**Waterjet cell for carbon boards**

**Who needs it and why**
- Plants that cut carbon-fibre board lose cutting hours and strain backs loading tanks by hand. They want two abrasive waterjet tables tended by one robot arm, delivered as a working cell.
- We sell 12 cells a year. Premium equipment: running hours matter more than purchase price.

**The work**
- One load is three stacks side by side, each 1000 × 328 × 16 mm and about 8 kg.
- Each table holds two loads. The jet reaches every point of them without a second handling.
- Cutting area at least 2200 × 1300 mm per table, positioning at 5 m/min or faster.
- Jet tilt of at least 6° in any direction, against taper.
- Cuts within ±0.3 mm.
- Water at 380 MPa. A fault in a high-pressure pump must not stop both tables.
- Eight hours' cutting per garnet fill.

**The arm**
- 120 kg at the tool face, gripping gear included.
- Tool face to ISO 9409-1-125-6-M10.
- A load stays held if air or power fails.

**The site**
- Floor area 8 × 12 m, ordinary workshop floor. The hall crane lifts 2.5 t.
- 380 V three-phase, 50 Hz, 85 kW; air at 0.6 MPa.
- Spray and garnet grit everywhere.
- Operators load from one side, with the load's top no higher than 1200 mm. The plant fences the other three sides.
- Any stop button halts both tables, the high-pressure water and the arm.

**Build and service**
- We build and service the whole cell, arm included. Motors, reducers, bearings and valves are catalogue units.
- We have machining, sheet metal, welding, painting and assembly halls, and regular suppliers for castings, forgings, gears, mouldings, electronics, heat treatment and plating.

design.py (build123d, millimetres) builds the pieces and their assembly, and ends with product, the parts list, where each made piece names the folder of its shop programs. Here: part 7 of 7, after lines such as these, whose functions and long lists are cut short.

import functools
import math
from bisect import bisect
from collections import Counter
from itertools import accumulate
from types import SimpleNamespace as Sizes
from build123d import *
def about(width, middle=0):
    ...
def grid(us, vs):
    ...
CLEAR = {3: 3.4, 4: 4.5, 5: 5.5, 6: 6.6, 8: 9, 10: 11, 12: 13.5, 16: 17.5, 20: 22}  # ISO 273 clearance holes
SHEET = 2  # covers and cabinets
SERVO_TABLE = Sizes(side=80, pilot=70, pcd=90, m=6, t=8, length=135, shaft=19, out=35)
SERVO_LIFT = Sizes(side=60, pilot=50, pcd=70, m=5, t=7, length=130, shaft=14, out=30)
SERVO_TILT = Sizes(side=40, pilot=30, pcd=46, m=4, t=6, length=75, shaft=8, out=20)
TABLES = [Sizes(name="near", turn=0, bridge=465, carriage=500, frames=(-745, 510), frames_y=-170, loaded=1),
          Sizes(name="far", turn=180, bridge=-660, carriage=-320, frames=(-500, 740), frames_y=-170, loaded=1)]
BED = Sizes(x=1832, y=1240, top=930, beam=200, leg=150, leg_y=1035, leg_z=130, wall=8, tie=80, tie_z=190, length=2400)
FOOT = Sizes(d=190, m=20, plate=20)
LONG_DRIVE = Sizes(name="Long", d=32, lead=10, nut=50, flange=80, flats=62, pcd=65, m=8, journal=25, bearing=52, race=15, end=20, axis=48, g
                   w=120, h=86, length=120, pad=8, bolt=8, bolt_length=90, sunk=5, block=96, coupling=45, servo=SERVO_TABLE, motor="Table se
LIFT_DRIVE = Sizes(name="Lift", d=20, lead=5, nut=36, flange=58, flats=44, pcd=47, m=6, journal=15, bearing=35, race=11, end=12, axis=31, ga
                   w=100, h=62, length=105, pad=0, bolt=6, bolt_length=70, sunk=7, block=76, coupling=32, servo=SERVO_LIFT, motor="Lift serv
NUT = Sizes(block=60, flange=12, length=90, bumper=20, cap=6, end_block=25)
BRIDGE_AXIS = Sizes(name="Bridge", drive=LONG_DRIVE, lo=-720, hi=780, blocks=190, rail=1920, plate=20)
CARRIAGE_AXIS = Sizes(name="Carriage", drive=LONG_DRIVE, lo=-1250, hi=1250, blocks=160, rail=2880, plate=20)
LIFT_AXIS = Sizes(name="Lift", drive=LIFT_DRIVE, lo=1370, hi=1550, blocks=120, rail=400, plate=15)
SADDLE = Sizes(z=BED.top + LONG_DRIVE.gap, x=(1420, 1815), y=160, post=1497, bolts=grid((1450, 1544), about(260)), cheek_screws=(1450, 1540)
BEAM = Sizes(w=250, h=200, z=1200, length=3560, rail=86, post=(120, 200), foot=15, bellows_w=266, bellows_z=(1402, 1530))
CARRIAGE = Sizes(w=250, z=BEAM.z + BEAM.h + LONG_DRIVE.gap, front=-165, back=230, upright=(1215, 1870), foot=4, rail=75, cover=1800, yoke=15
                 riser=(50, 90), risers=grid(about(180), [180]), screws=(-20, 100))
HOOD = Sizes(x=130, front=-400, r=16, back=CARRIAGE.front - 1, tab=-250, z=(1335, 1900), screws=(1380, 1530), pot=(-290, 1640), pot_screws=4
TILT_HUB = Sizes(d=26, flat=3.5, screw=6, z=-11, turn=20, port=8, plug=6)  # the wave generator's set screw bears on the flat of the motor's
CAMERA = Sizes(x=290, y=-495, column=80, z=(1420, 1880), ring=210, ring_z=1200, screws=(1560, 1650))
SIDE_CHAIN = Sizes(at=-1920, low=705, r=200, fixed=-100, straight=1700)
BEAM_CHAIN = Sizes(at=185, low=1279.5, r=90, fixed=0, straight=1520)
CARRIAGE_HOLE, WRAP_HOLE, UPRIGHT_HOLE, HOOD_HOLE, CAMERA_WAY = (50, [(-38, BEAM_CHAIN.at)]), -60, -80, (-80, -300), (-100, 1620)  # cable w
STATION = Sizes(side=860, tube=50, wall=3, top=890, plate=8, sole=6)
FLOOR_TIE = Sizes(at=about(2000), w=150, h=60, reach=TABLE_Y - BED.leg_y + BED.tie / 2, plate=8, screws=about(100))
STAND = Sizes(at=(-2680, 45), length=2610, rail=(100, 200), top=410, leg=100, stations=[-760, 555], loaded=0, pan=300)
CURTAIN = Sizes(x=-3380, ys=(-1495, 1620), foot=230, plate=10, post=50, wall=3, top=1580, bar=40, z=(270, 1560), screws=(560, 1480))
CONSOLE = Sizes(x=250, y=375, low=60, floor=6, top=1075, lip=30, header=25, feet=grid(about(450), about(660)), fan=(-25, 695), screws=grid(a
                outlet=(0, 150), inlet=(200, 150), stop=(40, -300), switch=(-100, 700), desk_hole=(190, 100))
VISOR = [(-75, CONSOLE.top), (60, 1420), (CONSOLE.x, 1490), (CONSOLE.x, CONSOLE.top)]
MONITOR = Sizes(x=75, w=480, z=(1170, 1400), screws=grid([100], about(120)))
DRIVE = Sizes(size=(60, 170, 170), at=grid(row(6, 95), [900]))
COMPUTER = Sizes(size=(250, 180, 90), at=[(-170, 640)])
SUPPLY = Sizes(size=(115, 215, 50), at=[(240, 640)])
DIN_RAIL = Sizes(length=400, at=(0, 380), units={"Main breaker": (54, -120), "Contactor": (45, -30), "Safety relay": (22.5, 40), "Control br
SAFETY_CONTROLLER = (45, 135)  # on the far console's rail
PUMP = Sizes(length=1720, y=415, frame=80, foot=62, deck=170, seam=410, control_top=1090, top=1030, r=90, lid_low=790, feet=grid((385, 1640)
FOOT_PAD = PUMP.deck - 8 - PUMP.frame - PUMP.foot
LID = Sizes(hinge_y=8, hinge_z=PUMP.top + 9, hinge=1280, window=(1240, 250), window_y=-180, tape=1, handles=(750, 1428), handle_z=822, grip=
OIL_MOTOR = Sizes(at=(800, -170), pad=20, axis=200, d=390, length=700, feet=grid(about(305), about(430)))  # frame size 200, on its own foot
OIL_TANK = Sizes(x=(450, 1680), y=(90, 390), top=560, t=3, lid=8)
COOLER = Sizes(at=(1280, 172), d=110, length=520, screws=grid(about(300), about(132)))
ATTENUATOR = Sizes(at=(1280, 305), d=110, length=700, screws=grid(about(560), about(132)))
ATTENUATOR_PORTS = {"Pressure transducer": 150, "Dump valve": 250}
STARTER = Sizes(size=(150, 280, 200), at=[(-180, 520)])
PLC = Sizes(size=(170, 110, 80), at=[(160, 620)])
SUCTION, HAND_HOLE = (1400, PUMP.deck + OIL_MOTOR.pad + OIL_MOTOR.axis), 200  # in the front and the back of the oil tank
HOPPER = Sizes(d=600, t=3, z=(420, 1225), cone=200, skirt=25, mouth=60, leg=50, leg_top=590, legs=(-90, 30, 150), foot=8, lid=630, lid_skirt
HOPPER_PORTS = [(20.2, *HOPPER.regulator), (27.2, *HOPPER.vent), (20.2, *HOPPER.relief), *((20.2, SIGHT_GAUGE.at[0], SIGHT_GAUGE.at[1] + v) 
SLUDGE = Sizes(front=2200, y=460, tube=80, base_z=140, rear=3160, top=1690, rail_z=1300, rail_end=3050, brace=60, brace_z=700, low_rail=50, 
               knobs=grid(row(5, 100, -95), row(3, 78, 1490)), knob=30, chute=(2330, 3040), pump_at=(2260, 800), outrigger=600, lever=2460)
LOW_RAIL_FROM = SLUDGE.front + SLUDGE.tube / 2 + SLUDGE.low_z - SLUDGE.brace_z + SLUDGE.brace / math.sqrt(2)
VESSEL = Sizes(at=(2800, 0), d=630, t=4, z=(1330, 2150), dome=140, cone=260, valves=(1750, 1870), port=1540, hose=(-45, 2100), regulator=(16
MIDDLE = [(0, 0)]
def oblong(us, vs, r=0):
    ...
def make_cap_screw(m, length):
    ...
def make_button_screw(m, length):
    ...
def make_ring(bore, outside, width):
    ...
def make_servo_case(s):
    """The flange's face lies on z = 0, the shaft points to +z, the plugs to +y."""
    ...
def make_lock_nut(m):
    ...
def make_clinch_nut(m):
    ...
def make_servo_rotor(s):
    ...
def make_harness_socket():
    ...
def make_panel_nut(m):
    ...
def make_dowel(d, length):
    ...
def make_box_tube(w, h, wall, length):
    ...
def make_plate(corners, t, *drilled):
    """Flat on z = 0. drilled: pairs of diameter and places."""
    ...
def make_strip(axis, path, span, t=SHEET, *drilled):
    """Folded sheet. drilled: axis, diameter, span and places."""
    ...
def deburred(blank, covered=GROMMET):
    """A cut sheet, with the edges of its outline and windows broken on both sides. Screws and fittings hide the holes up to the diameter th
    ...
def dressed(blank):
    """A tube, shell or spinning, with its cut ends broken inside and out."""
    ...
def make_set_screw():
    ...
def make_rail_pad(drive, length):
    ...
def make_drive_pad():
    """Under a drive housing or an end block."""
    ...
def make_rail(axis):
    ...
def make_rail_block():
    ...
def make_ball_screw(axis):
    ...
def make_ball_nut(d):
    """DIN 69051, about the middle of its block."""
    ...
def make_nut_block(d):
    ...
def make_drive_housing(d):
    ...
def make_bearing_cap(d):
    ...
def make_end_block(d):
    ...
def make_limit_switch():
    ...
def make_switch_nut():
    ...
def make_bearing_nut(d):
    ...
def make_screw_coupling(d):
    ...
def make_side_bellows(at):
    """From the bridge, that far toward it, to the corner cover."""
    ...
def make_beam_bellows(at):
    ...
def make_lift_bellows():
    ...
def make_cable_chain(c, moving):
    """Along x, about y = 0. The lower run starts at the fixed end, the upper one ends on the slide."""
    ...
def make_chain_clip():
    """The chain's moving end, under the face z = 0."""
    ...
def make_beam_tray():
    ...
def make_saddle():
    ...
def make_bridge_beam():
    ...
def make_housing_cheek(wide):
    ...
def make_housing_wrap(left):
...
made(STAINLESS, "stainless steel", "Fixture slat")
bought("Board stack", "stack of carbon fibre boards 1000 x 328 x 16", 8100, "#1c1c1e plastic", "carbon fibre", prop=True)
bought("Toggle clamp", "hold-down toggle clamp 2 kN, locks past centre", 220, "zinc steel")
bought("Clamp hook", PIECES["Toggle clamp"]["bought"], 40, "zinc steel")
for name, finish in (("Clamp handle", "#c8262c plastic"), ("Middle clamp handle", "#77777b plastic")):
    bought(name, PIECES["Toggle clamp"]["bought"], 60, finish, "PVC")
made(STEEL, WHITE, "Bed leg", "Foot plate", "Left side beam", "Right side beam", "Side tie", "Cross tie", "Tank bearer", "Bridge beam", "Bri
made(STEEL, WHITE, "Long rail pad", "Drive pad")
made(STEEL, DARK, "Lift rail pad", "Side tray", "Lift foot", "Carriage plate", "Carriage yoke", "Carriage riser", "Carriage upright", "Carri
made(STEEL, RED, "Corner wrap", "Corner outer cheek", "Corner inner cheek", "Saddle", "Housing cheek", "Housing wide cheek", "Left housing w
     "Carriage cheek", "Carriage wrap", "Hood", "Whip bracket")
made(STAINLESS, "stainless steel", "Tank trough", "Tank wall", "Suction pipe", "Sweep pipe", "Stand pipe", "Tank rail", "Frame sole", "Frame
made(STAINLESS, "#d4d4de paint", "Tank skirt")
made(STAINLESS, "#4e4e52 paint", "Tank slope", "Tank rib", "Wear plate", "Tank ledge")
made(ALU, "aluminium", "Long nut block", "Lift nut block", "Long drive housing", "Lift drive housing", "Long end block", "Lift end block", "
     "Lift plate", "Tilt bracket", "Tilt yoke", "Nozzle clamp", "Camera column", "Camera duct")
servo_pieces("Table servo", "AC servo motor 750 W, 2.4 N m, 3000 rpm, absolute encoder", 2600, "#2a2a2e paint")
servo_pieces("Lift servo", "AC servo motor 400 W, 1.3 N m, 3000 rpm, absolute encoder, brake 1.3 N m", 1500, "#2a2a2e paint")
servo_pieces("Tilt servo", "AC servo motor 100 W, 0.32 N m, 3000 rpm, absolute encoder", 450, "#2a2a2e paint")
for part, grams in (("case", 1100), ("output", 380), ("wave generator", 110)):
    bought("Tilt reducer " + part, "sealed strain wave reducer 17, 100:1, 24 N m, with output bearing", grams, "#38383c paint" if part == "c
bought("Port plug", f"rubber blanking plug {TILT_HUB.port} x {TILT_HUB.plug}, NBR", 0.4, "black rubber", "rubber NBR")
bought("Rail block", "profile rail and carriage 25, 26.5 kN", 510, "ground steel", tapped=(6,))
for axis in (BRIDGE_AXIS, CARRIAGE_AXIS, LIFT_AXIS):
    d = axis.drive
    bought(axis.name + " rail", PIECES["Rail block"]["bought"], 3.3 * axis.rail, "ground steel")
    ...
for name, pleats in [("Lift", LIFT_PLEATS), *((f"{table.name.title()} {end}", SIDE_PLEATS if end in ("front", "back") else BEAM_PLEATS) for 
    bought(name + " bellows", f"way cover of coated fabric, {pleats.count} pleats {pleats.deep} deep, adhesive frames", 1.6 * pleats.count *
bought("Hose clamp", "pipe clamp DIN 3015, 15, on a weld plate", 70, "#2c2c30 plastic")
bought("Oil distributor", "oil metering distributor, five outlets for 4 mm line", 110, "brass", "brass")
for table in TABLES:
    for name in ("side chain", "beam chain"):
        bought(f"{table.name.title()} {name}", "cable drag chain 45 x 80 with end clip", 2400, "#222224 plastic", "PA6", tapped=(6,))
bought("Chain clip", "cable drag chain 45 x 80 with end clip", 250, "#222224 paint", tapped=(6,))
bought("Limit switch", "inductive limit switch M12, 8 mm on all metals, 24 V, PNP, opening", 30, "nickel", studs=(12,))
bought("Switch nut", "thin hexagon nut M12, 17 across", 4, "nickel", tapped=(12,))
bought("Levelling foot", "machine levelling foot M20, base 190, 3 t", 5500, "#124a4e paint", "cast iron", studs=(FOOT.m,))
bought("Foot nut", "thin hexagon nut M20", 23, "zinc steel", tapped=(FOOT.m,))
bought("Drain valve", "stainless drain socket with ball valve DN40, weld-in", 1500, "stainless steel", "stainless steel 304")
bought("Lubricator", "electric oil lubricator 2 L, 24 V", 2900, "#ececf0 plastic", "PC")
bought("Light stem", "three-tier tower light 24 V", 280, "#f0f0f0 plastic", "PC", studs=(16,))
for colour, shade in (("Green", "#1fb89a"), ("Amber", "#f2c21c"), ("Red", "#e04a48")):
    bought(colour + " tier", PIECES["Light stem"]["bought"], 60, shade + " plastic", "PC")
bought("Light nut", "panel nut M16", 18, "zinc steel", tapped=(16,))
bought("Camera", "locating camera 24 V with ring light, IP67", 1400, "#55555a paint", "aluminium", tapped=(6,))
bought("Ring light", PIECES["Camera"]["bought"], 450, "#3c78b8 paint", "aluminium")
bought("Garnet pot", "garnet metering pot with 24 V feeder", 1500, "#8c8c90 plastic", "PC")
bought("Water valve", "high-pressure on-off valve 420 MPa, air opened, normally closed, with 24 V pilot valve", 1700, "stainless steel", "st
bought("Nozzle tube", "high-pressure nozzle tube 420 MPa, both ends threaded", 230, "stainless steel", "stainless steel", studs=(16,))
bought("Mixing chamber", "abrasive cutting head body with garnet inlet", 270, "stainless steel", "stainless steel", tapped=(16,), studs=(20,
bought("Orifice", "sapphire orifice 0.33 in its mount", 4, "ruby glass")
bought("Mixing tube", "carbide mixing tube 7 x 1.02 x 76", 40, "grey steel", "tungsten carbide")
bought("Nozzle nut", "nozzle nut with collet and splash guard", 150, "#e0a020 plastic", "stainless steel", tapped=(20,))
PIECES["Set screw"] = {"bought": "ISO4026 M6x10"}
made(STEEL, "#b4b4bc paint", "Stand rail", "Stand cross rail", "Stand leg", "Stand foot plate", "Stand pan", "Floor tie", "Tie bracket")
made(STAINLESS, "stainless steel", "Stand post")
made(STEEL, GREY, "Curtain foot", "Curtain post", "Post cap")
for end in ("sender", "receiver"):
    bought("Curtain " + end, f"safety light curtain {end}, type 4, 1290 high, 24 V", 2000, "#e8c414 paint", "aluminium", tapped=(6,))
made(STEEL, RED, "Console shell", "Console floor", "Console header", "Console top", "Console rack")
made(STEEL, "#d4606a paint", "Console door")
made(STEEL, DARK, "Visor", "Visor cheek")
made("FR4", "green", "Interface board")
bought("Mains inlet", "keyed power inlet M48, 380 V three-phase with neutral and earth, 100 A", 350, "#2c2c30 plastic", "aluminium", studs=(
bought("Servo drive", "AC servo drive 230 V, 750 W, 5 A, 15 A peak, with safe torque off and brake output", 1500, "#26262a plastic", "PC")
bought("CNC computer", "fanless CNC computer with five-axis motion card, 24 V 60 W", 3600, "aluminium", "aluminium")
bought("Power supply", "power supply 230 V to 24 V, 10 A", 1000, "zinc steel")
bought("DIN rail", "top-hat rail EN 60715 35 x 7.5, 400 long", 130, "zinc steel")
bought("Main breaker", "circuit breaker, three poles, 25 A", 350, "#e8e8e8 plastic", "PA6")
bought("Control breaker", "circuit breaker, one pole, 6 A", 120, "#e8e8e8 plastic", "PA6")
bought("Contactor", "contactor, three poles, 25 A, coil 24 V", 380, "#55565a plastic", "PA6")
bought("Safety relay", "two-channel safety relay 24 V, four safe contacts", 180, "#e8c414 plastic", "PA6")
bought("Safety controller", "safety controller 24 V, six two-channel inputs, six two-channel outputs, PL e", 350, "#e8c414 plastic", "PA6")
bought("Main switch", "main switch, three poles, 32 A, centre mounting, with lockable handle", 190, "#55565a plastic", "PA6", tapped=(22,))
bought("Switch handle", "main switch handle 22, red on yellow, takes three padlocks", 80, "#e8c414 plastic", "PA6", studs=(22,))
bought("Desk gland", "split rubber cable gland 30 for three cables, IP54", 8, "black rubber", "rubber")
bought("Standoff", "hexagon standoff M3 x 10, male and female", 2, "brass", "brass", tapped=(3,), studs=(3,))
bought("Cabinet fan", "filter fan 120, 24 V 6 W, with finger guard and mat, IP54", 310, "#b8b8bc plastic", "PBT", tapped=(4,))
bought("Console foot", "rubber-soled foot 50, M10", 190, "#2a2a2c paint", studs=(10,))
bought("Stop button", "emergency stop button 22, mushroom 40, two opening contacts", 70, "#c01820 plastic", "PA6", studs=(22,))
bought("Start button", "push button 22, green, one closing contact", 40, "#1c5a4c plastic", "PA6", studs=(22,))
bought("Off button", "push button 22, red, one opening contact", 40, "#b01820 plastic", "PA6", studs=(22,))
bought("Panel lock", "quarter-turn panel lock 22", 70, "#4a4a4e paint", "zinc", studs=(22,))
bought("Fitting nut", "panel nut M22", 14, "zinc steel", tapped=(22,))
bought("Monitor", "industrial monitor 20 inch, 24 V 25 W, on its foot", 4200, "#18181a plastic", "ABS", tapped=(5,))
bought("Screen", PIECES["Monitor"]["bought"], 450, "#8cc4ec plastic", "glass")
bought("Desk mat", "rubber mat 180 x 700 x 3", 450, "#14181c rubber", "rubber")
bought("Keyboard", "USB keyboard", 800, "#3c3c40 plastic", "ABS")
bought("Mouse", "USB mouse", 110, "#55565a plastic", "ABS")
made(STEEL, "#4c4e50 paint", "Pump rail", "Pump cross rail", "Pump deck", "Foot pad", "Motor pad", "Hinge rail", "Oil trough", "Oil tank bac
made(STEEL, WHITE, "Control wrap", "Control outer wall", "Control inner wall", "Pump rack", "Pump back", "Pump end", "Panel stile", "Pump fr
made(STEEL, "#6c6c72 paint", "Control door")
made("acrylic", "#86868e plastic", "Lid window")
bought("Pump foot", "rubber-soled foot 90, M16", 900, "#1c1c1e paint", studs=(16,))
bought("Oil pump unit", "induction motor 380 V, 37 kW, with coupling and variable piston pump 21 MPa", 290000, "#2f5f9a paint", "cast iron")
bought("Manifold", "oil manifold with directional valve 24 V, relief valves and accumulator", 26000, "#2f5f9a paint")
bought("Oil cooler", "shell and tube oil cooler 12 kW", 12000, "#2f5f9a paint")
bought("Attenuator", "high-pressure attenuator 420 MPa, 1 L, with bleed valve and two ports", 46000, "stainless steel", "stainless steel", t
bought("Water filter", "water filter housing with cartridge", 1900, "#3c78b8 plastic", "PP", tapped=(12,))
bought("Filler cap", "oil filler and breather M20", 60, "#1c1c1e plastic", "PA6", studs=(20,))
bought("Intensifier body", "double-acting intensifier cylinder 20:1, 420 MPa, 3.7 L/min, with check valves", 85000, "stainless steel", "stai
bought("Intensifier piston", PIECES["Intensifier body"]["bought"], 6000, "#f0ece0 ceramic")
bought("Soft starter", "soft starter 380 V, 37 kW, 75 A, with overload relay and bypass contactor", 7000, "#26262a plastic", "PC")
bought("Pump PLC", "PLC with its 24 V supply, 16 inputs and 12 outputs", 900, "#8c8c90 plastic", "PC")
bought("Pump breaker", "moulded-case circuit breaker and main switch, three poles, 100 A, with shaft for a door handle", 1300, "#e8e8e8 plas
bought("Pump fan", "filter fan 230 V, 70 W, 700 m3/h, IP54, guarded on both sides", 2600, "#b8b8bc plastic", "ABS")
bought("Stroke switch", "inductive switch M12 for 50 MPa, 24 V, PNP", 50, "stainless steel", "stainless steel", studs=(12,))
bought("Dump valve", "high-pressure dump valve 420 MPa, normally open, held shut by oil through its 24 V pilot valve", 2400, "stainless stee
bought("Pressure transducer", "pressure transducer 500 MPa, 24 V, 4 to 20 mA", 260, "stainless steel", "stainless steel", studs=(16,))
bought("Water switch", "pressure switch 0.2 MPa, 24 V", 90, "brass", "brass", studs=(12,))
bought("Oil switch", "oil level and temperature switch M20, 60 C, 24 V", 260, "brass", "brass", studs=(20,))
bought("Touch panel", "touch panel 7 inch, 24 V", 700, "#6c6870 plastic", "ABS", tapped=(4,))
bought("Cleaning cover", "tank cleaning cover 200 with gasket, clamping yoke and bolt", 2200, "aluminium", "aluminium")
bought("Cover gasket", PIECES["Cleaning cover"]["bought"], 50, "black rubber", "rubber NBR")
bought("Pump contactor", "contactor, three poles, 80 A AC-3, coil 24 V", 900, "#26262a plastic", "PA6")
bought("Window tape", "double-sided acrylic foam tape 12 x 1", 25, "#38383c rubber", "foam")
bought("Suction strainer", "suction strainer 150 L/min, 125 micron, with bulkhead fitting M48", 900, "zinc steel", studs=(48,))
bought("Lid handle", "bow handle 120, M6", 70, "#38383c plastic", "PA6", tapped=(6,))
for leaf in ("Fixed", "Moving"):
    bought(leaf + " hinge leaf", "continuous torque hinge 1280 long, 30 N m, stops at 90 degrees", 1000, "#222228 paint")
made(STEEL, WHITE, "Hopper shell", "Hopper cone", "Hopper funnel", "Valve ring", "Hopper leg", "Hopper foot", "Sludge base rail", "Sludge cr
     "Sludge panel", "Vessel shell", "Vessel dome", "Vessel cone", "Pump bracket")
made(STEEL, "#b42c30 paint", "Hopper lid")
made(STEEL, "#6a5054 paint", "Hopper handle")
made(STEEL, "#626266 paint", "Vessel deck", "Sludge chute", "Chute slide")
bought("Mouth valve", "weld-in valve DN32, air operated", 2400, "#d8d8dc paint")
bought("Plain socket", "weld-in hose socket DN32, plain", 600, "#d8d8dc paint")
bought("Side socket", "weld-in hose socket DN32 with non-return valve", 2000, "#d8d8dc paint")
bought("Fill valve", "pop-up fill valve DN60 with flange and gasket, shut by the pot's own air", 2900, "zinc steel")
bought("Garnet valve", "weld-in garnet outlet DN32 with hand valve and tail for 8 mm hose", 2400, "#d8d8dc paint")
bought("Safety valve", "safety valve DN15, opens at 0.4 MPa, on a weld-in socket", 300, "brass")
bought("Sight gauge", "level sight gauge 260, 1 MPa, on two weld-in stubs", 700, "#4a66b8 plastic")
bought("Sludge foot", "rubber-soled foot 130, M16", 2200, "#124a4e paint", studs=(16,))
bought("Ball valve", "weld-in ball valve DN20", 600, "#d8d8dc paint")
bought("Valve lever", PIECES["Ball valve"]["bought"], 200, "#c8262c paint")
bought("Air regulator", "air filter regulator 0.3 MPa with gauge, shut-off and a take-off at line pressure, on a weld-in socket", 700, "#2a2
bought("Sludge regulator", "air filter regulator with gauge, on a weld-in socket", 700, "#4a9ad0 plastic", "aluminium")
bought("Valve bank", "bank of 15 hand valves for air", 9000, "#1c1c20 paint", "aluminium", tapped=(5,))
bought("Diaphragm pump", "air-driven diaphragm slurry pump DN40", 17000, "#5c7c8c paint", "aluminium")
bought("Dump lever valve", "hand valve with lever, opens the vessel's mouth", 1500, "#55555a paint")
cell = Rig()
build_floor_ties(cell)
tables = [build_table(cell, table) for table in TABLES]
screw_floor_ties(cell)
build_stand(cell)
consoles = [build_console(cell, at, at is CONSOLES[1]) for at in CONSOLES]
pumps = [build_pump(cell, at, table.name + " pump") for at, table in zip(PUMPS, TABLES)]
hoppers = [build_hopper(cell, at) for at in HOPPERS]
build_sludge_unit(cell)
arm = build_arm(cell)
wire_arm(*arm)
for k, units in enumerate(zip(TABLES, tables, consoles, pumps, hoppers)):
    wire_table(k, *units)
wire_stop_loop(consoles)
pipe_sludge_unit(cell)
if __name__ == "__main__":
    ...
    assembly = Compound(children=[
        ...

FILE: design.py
        *copies("Lift rail pad", make_rail_pad(LIFT_DRIVE, LIFT_AXIS.rail)),  # Lift rail pad
        *copies("Drive pad", make_drive_pad()),  # Drive pad
        *copies("Bridge rail", make_rail(BRIDGE_AXIS)),  # Bridge rail
        *copies("Carriage rail", make_rail(CARRIAGE_AXIS)),  # Carriage rail
        *copies("Lift rail", make_rail(LIFT_AXIS)),  # Lift rail
        *copies("Rail block", make_rail_block()),  # Rail block
        *copies("Bridge ball screw", make_ball_screw(BRIDGE_AXIS)),  # Bridge ball screw
        *copies("Carriage ball screw", make_ball_screw(CARRIAGE_AXIS)),  # Carriage ball screw
        *copies("Lift ball screw", make_ball_screw(LIFT_AXIS)),  # Lift ball screw
        *copies("Long ball nut", make_ball_nut(LONG_DRIVE)),  # Long ball nut
        *copies("Long nut block", make_nut_block(LONG_DRIVE)),  # Long nut block
        *copies("Long drive housing", make_drive_housing(LONG_DRIVE)),  # Long drive housing
        *copies("Long end block", make_end_block(LONG_DRIVE)),  # Long end block
        *copies("Long bearing cap", make_bearing_cap(LONG_DRIVE)),  # Long bearing cap
        *copies("Long lock nut", make_bearing_nut(LONG_DRIVE)),  # Long lock nut
        *copies("Long coupling", make_screw_coupling(LONG_DRIVE)),  # Long coupling
        *copies("Long bumper", make_ring(LONG_DRIVE.d + 6, LONG_DRIVE.bearing + 6, NUT.bumper)),  # Long bumper
        *copies("Long fixed bearing inner", make_ring(LONG_DRIVE.journal, LONG_DRIVE.d + 1, 2 * LONG_DRIVE.race)),  # Long fixed bearing inner
        *copies("Long fixed bearing outer", make_ring(LONG_DRIVE.d + 1.1, LONG_DRIVE.bearing, 2 * LONG_DRIVE.race)),  # Long fixed bearing outer
        *copies("Long end bearing inner", make_ring(LONG_DRIVE.journal, LONG_DRIVE.d + 1, LONG_DRIVE.race)),  # Long end bearing inner
        *copies("Long end bearing outer", make_ring(LONG_DRIVE.d + 1.1, LONG_DRIVE.bearing, LONG_DRIVE.race)),  # Long end bearing outer
        *copies("Lift ball nut", make_ball_nut(LIFT_DRIVE)),  # Lift ball nut
        *copies("Lift nut block", make_nut_block(LIFT_DRIVE)),  # Lift nut block
        *copies("Lift drive housing", make_drive_housing(LIFT_DRIVE)),  # Lift drive housing
        *copies("Lift end block", make_end_block(LIFT_DRIVE)),  # Lift end block
        *copies("Lift bearing cap", make_bearing_cap(LIFT_DRIVE)),  # Lift bearing cap
        *copies("Switch nut", make_switch_nut()),  # Switch nut
        *copies("Lift lock nut", make_bearing_nut(LIFT_DRIVE)),  # Lift lock nut
        *copies("Lift coupling", make_screw_coupling(LIFT_DRIVE)),  # Lift coupling
        *copies("Lift bumper", make_ring(LIFT_DRIVE.d + 6, LIFT_DRIVE.bearing + 6, NUT.bumper)),  # Lift bumper
        *copies("Lift fixed bearing inner", make_ring(LIFT_DRIVE.journal, LIFT_DRIVE.d + 1, 2 * LIFT_DRIVE.race)),  # Lift fixed bearing inner
        *copies("Lift fixed bearing outer", make_ring(LIFT_DRIVE.d + 1.1, LIFT_DRIVE.bearing, 2 * LIFT_DRIVE.race)),  # Lift fixed bearing outer
        *copies("Lift end bearing inner", make_ring(LIFT_DRIVE.journal, LIFT_DRIVE.d + 1, LIFT_DRIVE.race)),  # Lift end bearing inner
        *copies("Lift end bearing outer", make_ring(LIFT_DRIVE.d + 1.1, LIFT_DRIVE.bearing, LIFT_DRIVE.race)),  # Lift end bearing outer
        *copies("Table servo case", make_servo_case(SERVO_TABLE)),  # Table servo case
        *copies("Table servo rotor", make_servo_rotor(SERVO_TABLE)),  # Table servo rotor
        *copies("Lift servo case", make_servo_case(SERVO_LIFT)),  # Lift servo case
        *copies("Lift servo rotor", make_servo_rotor(SERVO_LIFT)),  # Lift servo rotor
        *copies("Tilt servo case", make_servo_case(SERVO_TILT)),  # Tilt servo case
        *copies("Tilt servo rotor", make_servo_rotor(SERVO_TILT)),  # Tilt servo rotor
        *copies("Near front bellows", make_side_bellows(-TABLES[0].bridge)),  # Near front bellows
        *copies("Near back bellows", make_side_bellows(TABLES[0].bridge)),  # Near back bellows
        *copies("Far front bellows", make_side_bellows(-TABLES[1].bridge)),  # Far front bellows
        *copies("Far back bellows", make_side_bellows(TABLES[1].bridge)),  # Far back bellows
        *copies("Near left bellows", make_beam_bellows(-TABLES[0].carriage)),  # Near left bellows
        *copies("Near right bellows", make_beam_bellows(TABLES[0].carriage)),  # Near right bellows
        *copies("Far left bellows", make_beam_bellows(-TABLES[1].carriage)),  # Far left bellows
        *copies("Far right bellows", make_beam_bellows(TABLES[1].carriage)),  # Far right bellows
        *copies("Lift bellows", make_lift_bellows()),  # Lift bellows
        *copies("Near side chain", make_cable_chain(SIDE_CHAIN, TABLES[0].bridge)),  # Near side chain
        *copies("Near beam chain", make_cable_chain(BEAM_CHAIN, TABLES[0].carriage)),  # Near beam chain
        *copies("Far side chain", make_cable_chain(SIDE_CHAIN, TABLES[1].bridge)),  # Far side chain
        *copies("Far beam chain", make_cable_chain(BEAM_CHAIN, TABLES[1].carriage)),  # Far beam chain
        *copies("Chain clip", make_chain_clip()),  # Chain clip
        *copies("Limit switch", make_limit_switch()),  # Limit switch
        *copies("Set screw", make_set_screw()),  # Set screw
        *copies("Saddle", make_saddle()),  # Saddle
        *copies("Post foot", deburred(make_plate(oblong(about(144, SADDLE.post), about(2 * SADDLE.y - 4), 6), BEAM.foot, (CLEAR[12], SADDLE.bolts)))),  # Post foot
        *copies("Bridge post", make_box_tube(*BEAM.post, 6, BEAM.z - SADDLE.z - BRIDGE_AXIS.plate - BEAM.foot)),  # Bridge post
        *copies("Bridge beam", dressed(make_bridge_beam())),  # Bridge beam
        *copies("Beam tray", deburred(make_beam_tray())),  # Beam tray
        *copies("Housing cheek", deburred(make_housing_cheek(False))),  # Housing cheek
        *copies("Housing wide cheek", deburred(make_housing_cheek(True))),  # Housing wide cheek
        *copies("Right housing wrap", deburred(make_housing_wrap(False))),  # Right housing wrap
        *copies("Left housing wrap", deburred(make_housing_wrap(True))),  # Left housing wrap
        *copies("Housing box", deburred(make_housing_box())),  # Housing box
        *copies("Lubricator", make_lubricator()),  # Lubricator
        *copies("Light stem", make_light_stem()),  # Light stem
        *copies("Green tier", make_light_tier()),  # Green tier
        *copies("Amber tier", make_light_tier()),  # Amber tier
        *copies("Red tier", make_light_tier()),  # Red tier
        *copies("Light nut", make_panel_nut(16)),  # Light nut
        *copies("Carriage plate", make_carriage_plate()),  # Carriage plate
        *copies("Carriage yoke", make_carriage_yoke()),  # Carriage yoke
        *copies("Carriage riser", make_plate(oblong(about(CARRIAGE.riser[0]), about(CARRIAGE.riser[1])), CARRIAGE.yoke - CARRIAGE.z - CARRIAGE_AXIS.plate, (CLEAR[10], grid([0], about(54))))),  # Carriage riser
        *copies("Carriage upright", make_carriage_upright()),  # Carriage upright
        *copies("Carriage gusset", make_plate([(0, 0), (110, 0), (110, 20), (20, 220), (0, 220)], 10)),  # Carriage gusset
        *copies("Carriage cheek", deburred(make_carriage_cheek())),  # Carriage cheek
        *copies("Carriage wrap", deburred(make_carriage_wrap())),  # Carriage wrap
        *copies("Camera arm", deburred(make_camera_arm())),  # Camera arm
        *copies("Camera column", dressed(make_camera_column())),  # Camera column
        *copies("Camera duct", dressed(make_box_tube(60, 60, 3, 190))),  # Camera duct
        *copies("Camera", make_camera()),  # Camera
        *copies("Ring light", make_ring(CAMERA.ring - 50, CAMERA.ring, 30)),  # Ring light
        *copies("Lift plate", make_lift_plate()),  # Lift plate
        *copies("Lift foot", deburred(make_lift_foot())),  # Lift foot
        *copies("Hood", deburred(make_hood())),  # Hood
        *copies("Hood cap", deburred(make_plate([(-HOOD.x, HOOD.back), (-HOOD.x, HOOD.front, HOOD.r + SHEET), (HOOD.x, HOOD.front, HOOD.r + SHEET), (HOOD.x, HOOD.back)], SHEET, (40, [HOOD_HOLE])))),  # Hood cap
        *copies("Whip bracket", deburred(make_whip_bracket(), CLEAR[6])),  # Whip bracket
        *copies("Garnet pot", make_garnet_pot()),  # Garnet pot
        *copies("Tilt bracket", make_tilt_bracket()),  # Tilt bracket
        *copies("Tilt yoke", make_tilt_yoke()),  # Tilt yoke
        *copies("Nozzle clamp", make_nozzle_clamp()),  # Nozzle clamp
        *copies("Tilt reducer case", make_tilt_case()),  # Tilt reducer case
        *copies("Tilt reducer output", make_tilt_output()),  # Tilt reducer output
        *copies("Tilt reducer wave generator", make_wave_generator()),  # Tilt reducer wave generator
        *copies("Port plug", make_dowel(TILT_HUB.port + 0.3, TILT_HUB.plug)),  # Port plug
        *copies("Nozzle tube", make_nozzle_tube()),  # Nozzle tube
        *copies("Water valve", make_water_valve()),  # Water valve
        *copies("Mixing chamber", make_mixing_chamber()),  # Mixing chamber
        *copies("Orifice", make_ring(0.33, 13, 4)),  # Orifice
        *copies("Mixing tube", make_ring(1.02, 7, 76)),  # Mixing tube
        *copies("Nozzle nut", make_nozzle_nut()),  # Nozzle nut
        *copies("Stand rail", dressed(make_box_tube(*STAND.rail, 4, STAND.length))),  # Stand rail
        *copies("Stand cross rail", make_box_tube(*STAND.rail, 4, STATION.side - STATION.tube - STAND.rail[0])),  # Stand cross rail
        *copies("Stand pan", deburred(make_plate(oblong(about(STATION.side - STATION.tube - STAND.rail[0]), about(STAND.length - 2 * STAND.rail[0] - 20)), SHEET, (40, MIDDLE)))),  # Stand pan
        *copies("Stand leg", make_box_tube(80, 80, 5, STAND.top - STAND.rail[1] - BED.leg_z)),  # Stand leg
        *copies("Stand foot plate", deburred(make_plate(oblong(about(STAND.leg), about(STAND.leg), 10), FOOT.plate, (FOOT.m, MIDDLE)))),  # Stand foot plate
        *copies("Stand post", make_box_tube(STATION.tube, STATION.tube, STATION.wall, STATION.top - STATION.plate - STATION.tube - STATION.sole - STAND.top)),  # Stand post
        *copies("Curtain foot", deburred(make_plate(oblong(about(CURTAIN.foot), about(CURTAIN.foot), 5), CURTAIN.plate, (CLEAR[12], grid(about(180), about(180)))))),  # Curtain foot
        *copies("Curtain post", dressed(make_curtain_post())),  # Curtain post
        *copies("Post cap", deburred(make_plate(oblong(about(80), about(80), 8), CURTAIN.plate, (16, MIDDLE)))),  # Post cap
        *copies("Curtain sender", make_curtain_bar()),  # Curtain sender
        *copies("Curtain receiver", make_curtain_bar()),  # Curtain receiver
        *copies("Floor tie", dressed(make_floor_tie())),  # Floor tie
        *copies("Tie bracket", deburred(make_plate(oblong(about(FLOOR_TIE.w), (0, BED.tie_z + BED.tie - 15), 5), FLOOR_TIE.plate, (CLEAR[8], grid(FLOOR_TIE.screws, [BED.tie_z + BED.tie / 2]))))),  # Tie bracket
        *copies("Console floor", deburred(make_plate(oblong(about(2 * CONSOLE.x), about(2 * CONSOLE.y), 5), CONSOLE.floor, (CLEAR[10], CONSOLE.feet)))),  # Console floor
        *copies("Console shell", deburred(make_console_shell(), CLEAR[6])),  # Console shell
        *copies("Console header", make_box_tube(CONSOLE.header, CONSOLE.header, 2, 2 * (CONSOLE.y - SHEET))),  # Console header
        *copies("Console rack", make_console_rack()),  # Console rack
        *copies("Console top", deburred(make_plate(oblong(about(2 * CONSOLE.x), about(2 * CONSOLE.y)), SHEET, (22.3, [CONSOLE.stop]), (CLEAR[5], MONITOR.screws), (30, [CONSOLE.desk_hole])))),  # Console top
        *copies("Console door", deburred(make_plate(oblong(about(2 * CONSOLE.y - 4), (CONSOLE.low + CONSOLE.floor + 2, CONSOLE.top - SHEET - 2), 3), SHEET, (CLEAR[5], CONSOLE.screws), (22.3, [CONSOLE.lock])))),  # Console door
        *copies("Visor", deburred(make_strip("Y", VISOR[:0:-1], about(2 * CONSOLE.y - 2 * SHEET)))),  # Visor
        *copies("Visor cheek", deburred(make_plate([*VISOR[:2], (*VISOR[2], 5), VISOR[3]], SHEET))),  # Visor cheek
        *copies("Console foot", make_cabinet_foot(50, 10, CONSOLE.low)),  # Console foot
        *copies("Servo drive", make_panel_unit(DRIVE)),  # Servo drive
        *copies("CNC computer", make_panel_unit(COMPUTER)),  # CNC computer
        *copies("Power supply", make_panel_unit(SUPPLY)),  # Power supply
        *copies("DIN rail", make_din_rail()),  # DIN rail
        *copies("Main breaker", make_din_unit(DIN_RAIL.units["Main breaker"][0])),  # Main breaker
        *copies("Control breaker", make_din_unit(DIN_RAIL.units["Control breaker"][0])),  # Control breaker
        *copies("Contactor", make_din_unit(DIN_RAIL.units["Contactor"][0])),  # Contactor
        *copies("Safety relay", make_din_unit(DIN_RAIL.units["Safety relay"][0])),  # Safety relay
        *copies("Safety controller", make_din_unit(SAFETY_CONTROLLER[0])),  # Safety controller
        *copies("Main switch", make_main_switch()),  # Main switch
        *copies("Switch handle", make_switch_handle()),  # Switch handle
        *copies("Mains inlet", make_harness_socket()),  # Mains inlet
        *copies("Standoff", make_standoff()),  # Standoff
        *copies("Interface board", make_interface_board()),  # Interface board
        *copies("Cabinet fan", make_fan()),  # Cabinet fan
        *copies("Desk gland", make_desk_gland()),  # Desk gland
        *copies("Stop button", make_panel_fitting(44, 36, 45)),  # Stop button
        *copies("Start button", make_panel_fitting(26, 16, 45)),  # Start button
        *copies("Off button", make_panel_fitting(26, 16, 45)),  # Off button
        *copies("Panel lock", make_panel_fitting(26, 8, 20)),  # Panel lock
        *copies("Fitting nut", make_panel_nut(22)),  # Fitting nut
        *copies("Monitor", make_monitor()),  # Monitor
        *copies("Screen", make_screen()),  # Screen
        *copies("Desk mat", make_plate(oblong((-240, -60), about(700), 8), 3)),  # Desk mat
        *copies("Keyboard", make_keyboard()),  # Keyboard
        *copies("Mouse", make_mouse()),  # Mouse
        *copies("Pump rail", dressed(make_pump_rail())),  # Pump rail
        *copies("Pump cross rail", make_box_tube(PUMP.frame, PUMP.frame, 5, 2 * (PUMP.y - PUMP.frame))),  # Pump cross rail
        *copies("Pump deck", deburred(make_pump_deck())),  # Pump deck
        *copies("Pump foot", make_cabinet_foot(90, 16, PUMP.foot)),  # Pump foot
        *copies("Foot pad", make_plate(oblong(about(80), about(50)), FOOT_PAD, (16, MIDDLE))),  # Foot pad
        *copies("Oil trough", make_oil_trough()),  # Oil trough
        *copies("Suction strainer", make_suction_strainer()),  # Suction strainer
        *copies("Window tape", make_window_tape()),  # Window tape
        *copies("Cleaning cover", make_cleaning_cover()),  # Cleaning cover
        *copies("Cover gasket", make_cover_gasket()),  # Cover gasket
        *copies("Hinge rail", make_hinge_rail()),  # Hinge rail
        *copies("Motor pad", make_plate(oblong(about(360), about(50)), OIL_MOTOR.pad, (16, sorted({(u, 0) for u, _ in OIL_MOTOR.feet})))),  # Motor pad
        *copies("Oil tank back", make_plate(oblong(OIL_TANK.x, (PUMP.deck, OIL_TANK.top)), OIL_TANK.t, (HAND_HOLE, [SUCTION]))),  # Oil tank back
        *copies("Oil tank end", make_plate(oblong(OIL_TANK.y, (PUMP.deck, OIL_TANK.top)), OIL_TANK.t)),  # Oil tank end
        *copies("Oil tank lid", make_oil_tank_lid()),  # Oil tank lid
        *copies("Control wrap", deburred(make_control_wrap())),  # Control wrap
        *copies("Control outer wall", deburred(make_control_wall(True))),  # Control outer wall
        *copies("Control inner wall", deburred(make_control_wall(False))),  # Control inner wall
        *copies("Control door", deburred(make_control_door())),  # Control door
        *copies("Pump rack", make_pump_rack()),  # Pump rack
        *copies("Pump back", deburred(make_pump_back())),  # Pump back
        *copies("Pump end", deburred(make_pump_end())),  # Pump end
        *copies("Panel stile", make_panel_stile()),  # Panel stile
        *copies("Pump front", deburred(make_pump_front())),  # Pump front
        *copies("Pump lid", deburred(make_pump_lid())),  # Pump lid
        *copies("Lid rib", make_lid_rib()),  # Lid rib
        *copies("Hinge bar", make_hinge_bar()),  # Hinge bar
        *copies("Lid window", make_plate(oblong(*map(about, LID.window), 10), 3)),  # Lid window
        *copies("Fixed hinge leaf", make_hinge_leaf(True)),  # Fixed hinge leaf
        *copies("Moving hinge leaf", make_hinge_leaf(False)),  # Moving hinge leaf
        *copies("Lid handle", make_bow_handle()),  # Lid handle
        *copies("Touch panel", make_touch_panel()),  # Touch panel
        *copies("Oil pump unit", make_oil_pump_unit()),  # Oil pump unit
        *copies("Manifold", make_manifold()),  # Manifold
        *copies("Oil cooler", make_lying_vessel(COOLER, 90)),  # Oil cooler
        *copies("Attenuator", make_lying_vessel(ATTENUATOR, 45, ATTENUATOR_PORTS.values())),  # Attenuator
        *copies("Dump valve", make_screw_in_unit(16, 18, 55, 150)),  # Dump valve
        *copies("Pressure transducer", make_screw_in_unit(16, 18, 27, 70)),  # Pressure transducer
        *copies("Stroke switch", make_screw_in_unit(12, 17, 17, 45)),  # Stroke switch
        *copies("Water switch", make_screw_in_unit(12, 10, 24, 55)),  # Water switch
        *copies("Oil switch", make_screw_in_unit(20, 160, 36, 60)),  # Oil switch
        *copies("Pump fan", make_pump_fan()),  # Pump fan
        *copies("Water filter", make_water_filter()),  # Water filter
        *copies("Filler cap", make_filler_cap()),  # Filler cap
        *copies("Intensifier shelf", make_intensifier_shelf()),  # Intensifier shelf
        *copies("Intensifier body", make_intensifier_body()),  # Intensifier body
        *copies("Intensifier piston", make_intensifier_piston()),  # Intensifier piston
        *copies("Soft starter", make_panel_unit(STARTER)),  # Soft starter
        *copies("Pump PLC", make_panel_unit(PLC)),  # Pump PLC
        *copies("Pump breaker", make_isolator()),  # Pump breaker
        *copies("Pump contactor", make_din_unit(70)),  # Pump contactor
        *copies("Hopper shell", dressed(make_shell(HOPPER.d, HOPPER.t, HOPPER.z, HOPPER_PORTS))),  # Hopper shell
        *copies("Hopper cone", make_spinning(*HOPPER_CONE)),  # Hopper cone
        *copies("Hopper funnel", make_spinning(*HOPPER_FUNNEL)),  # Hopper funnel
        *copies("Valve ring", make_valve_ring()),  # Valve ring
        *copies("Fill valve", make_fill_valve()),  # Fill valve
        *copies("Garnet valve", make_garnet_valve()),  # Garnet valve
        *copies("Safety valve", make_safety_valve()),  # Safety valve
        *copies("Sight gauge", make_sight_gauge()),  # Sight gauge
        *copies("Hopper leg", make_mitred_tube(HOPPER.leg, 3, HOPPER.leg_top - HOPPER.foot, 0, -45)),  # Hopper leg
        *copies("Hopper foot", deburred(make_plate(oblong((-35, 75), about(70), 8), HOPPER.foot, (CLEAR[10], [(52, 0)])))),  # Hopper foot
        *copies("Hopper lid", dressed(make_spinning(*HOPPER_LID))),  # Hopper lid
        *copies("Hopper handle", make_lid_handle()),  # Hopper handle
        *copies("Mouth valve", make_weld_in_valve(HOPPER.mouth - 0.2, 90, 100, 0)),  # Mouth valve
        *copies("Side socket", make_weld_in_valve(HOPPER.mouth - 0.2, 90, 100, 0)),  # Side socket
        *copies("Plain socket", make_weld_in_valve(HOPPER.mouth - 0.2, 74, 30, 0)),  # Plain socket
        *copies("Ball valve", make_weld_in_valve(27, 46, 90, 1)),  # Ball valve
        *copies("Valve lever", make_valve_lever(46, 90, 100)),  # Valve lever
        *copies("Air regulator", make_air_regulator()),  # Air regulator
        *copies("Sludge regulator", make_air_regulator()),  # Sludge regulator
        *copies("Sludge base rail", dressed(make_drilled_tube(SLUDGE.rear - SLUDGE.front, [SLUDGE.tube / 2], -1, CLEAR[16]))),  # Sludge base rail
        *copies("Sludge rear rail", dressed(make_sludge_rear_rail())),  # Sludge rear rail
        *copies("Sludge cross rail", make_box_tube(SLUDGE.tube, SLUDGE.tube, 5, 2 * SLUDGE.y - SLUDGE.tube)),  # Sludge cross rail
        *copies("Sludge post", dressed(make_box_tube(SLUDGE.tube, SLUDGE.tube, 5, SLUDGE.top - SLUDGE.base_z - SLUDGE.tube / 2))),  # Sludge post
        *copies("Sludge top rail", dressed(make_drilled_tube(SLUDGE.rail_end - SLUDGE.front - SLUDGE.tube / 2, about(90, SLUDGE.lever - SLUDGE.front - SLUDGE.tube / 2), 1, 5))),  # Sludge top rail
        *copies("Sludge brace", make_mitred_tube(SLUDGE.brace, 4, math.sqrt(2) * (SLUDGE.rail_z - SLUDGE.tube / 2 - SLUDGE.brace_z), 45, -45)),  # Sludge brace
        *copies("Sludge low rail", make_mitred_tube(SLUDGE.low_rail, 3, SLUDGE.low_end - LOW_RAIL_FROM, 45, 0)),  # Sludge low rail
        *copies("Sludge panel", deburred(make_sludge_panel())),  # Sludge panel
        *copies("Sludge chute", deburred(make_sludge_chute())),  # Sludge chute
        *copies("Chute slide", deburred(make_chute_slide())),  # Chute slide
        *copies("Sludge foot", make_cabinet_foot(130, 16, SLUDGE.base_z - SLUDGE.tube / 2 - FOOT_PAD)),  # Sludge foot
        *copies("Pump bracket", deburred(make_plate([(-15, -370), (150, -370), (150, -290), (110, 160, 10), (-110, 160, 10), (-110, -200), (-15, -290)], 10, (8, DIAPHRAGM_FEET)))),  # Pump bracket
        *copies("Vessel deck", deburred(make_plate(oblong((-VESSEL.d / 2 - 60, VESSEL.d / 2 + 25), about(2 * SLUDGE.y - SLUDGE.tube)), 8, (VESSEL.d - 2 * VESSEL.t + 0.4, MIDDLE)))),  # Vessel deck
        *copies("Vessel shell", dressed(make_shell(VESSEL.d, VESSEL.t, VESSEL.z, [*((27.2, -90, z) for z in VESSEL.valves), (HOPPER.mouth, -90, VESSEL.port), (HOPPER.mouth, *VESSEL.hose), (20.2, *VESSEL.regulator)]))),  # Vessel shell
        *copies("Vessel dome", make_spinning(*VESSEL_DOME)),  # Vessel dome
        *copies("Vessel cone", make_spinning(*VESSEL_CONE)),  # Vessel cone
        *copies("Valve bank", make_valve_bank()),  # Valve bank
        *copies("Diaphragm pump", make_diaphragm_pump()),  # Diaphragm pump
        *copies("Dump lever valve", make_dump_lever_valve()),  # Dump lever valve
        *copies("Button screw M4x8", make_button_screw(4, 8)),  # Button screw M4x8
        *copies("Button screw M5x8", make_button_screw(5, 8)),  # Button screw M5x8
        *copies("Button screw M5x12", make_button_screw(5, 12)),  # Button screw M5x12
        *copies("Button screw M5x16", make_button_screw(5, 16)),  # Button screw M5x16
        *copies("Button screw M6x10", make_button_screw(6, 10)),  # Button screw M6x10
        *copies("Button screw M6x12", make_button_screw(6, 12)),  # Button screw M6x12
        *copies("Cap screw M3x6", make_cap_screw(3, 6)),  # Cap screw M3x6
        *copies("Cap screw M4x16", make_cap_screw(4, 16)),  # Cap screw M4x16
        *copies("Cap screw M5x20", make_cap_screw(5, 20)),  # Cap screw M5x20
        *copies("Cap screw M5x35", make_cap_screw(5, 35)),  # Cap screw M5x35
        *copies("Cap screw M5x80", make_cap_screw(5, 80)),  # Cap screw M5x80
        *copies("Cap screw M6x16", make_cap_screw(6, 16)),  # Cap screw M6x16
        *copies("Cap screw M6x25", make_cap_screw(6, 25)),  # Cap screw M6x25
        *copies("Cap screw M6x30", make_cap_screw(6, 30)),  # Cap screw M6x30
        *copies("Cap screw M6x70", make_cap_screw(6, 70)),  # Cap screw M6x70
        *copies("Cap screw M8x16", make_cap_screw(8, 16)),  # Cap screw M8x16
        *copies("Cap screw M8x25", make_cap_screw(8, 25)),  # Cap screw M8x25
        *copies("Cap screw M8x35", make_cap_screw(8, 35)),  # Cap screw M8x35
        *copies("Cap screw M8x90", make_cap_screw(8, 90)),  # Cap screw M8x90
        *copies("Cap screw M8x100", make_cap_screw(8, 100)),  # Cap screw M8x100
        *copies("Cap screw M10x35", make_cap_screw(10, 35)),  # Cap screw M10x35
        *copies("Cap screw M10x45", make_cap_screw(10, 45)),  # Cap screw M10x45
        *copies("Cap screw M10x70", make_cap_screw(10, 70)),  # Cap screw M10x70
        *copies("Cap screw M12x35", make_cap_screw(12, 35)),  # Cap screw M12x35
        *copies("Cap screw M12x50", make_cap_screw(12, 50)),  # Cap screw M12x50
        *copies("Cap screw M16x40", make_cap_screw(16, 40)),  # Cap screw M16x40
        *copies("Cap screw M16x60", make_cap_screw(16, 60)),  # Cap screw M16x60
        *copies("Cap screw M20x65", make_cap_screw(20, 65)),  # Cap screw M20x65
        *copies("Clinch nut M5", make_clinch_nut(5)),  # Clinch nut M5
        *copies("Clinch nut M6", make_clinch_nut(6)),  # Clinch nut M6
        *copies("Lock nut M10", make_lock_nut(10)),  # Lock nut M10
        *copies("Lock nut M5", make_lock_nut(5)),  # Lock nut M5
    ])

    product = {
        "name": "Robot-tended twin waterjet cutting cell",
        "yearly": 12,
        "pieces": {name: words for name, words in PIECES.items() if name in PLACES},
        "bodies": BODIES, "joins": JOINS, "joints": JOINTS, "couples": COUPLES, "drives": DRIVES, "stops": STOPS, "slings": SLINGS, "tools": TOOLS,
        "cables": CABLES,
        "order": GROUPS + ORDER,
        "stands": False, "mounted": MOUNTED,  # pedestal, hoppers and curtain posts take floor anchors; the other units only stand on their feet
        "spec": {"grams": 8300000, "volts": 380, "watts": 85000, "flows": FLOWS},  # the mass is an estimate: arm 1090 kg, two tables, two pumps and the small units, without water
        "show": [
            {"move": {"shoulder": -24, "elbow": -24, "roll": 12, "near lift": -9, "near carriage": 350, "near tilt A": 6, "far lift": 120, "near pump intensifier": 50}, "seconds": 1},
            {"move": {"swing": -29.8, "shoulder": -12, "elbow": -20, "roll": 0, "bend": -8, "twist": -29.8, "near bridge": -400, "near tilt B": 6, "far carriage": 400, "near pump intensifier": -50}, "seconds": 1.6},
            {"move": {"shoulder": 8.6, "elbow": -39.4, "bend": -48, "near carriage": -250, "near tilt A": -6, "near pump intensifier": 50}, "seconds": 1.2},
            {"move": {"shoulder": -12, "elbow": -20, "bend": -8, "near bridge": 0, "near tilt B": -6, "far bridge": 120, "near pump intensifier": -50}, "seconds": 1},
            {"move": {"swing": 0, "shoulder": 0, "elbow": 0, "bend": 0, "twist": 0, "near carriage": 0, "near lift": 120, "near tilt A": 0, "near tilt B": 0, "far bridge": 0, "far carriage": 0,
                      "far lift": 0, "near pump intensifier": 0}, "seconds": 1.6}],
    }
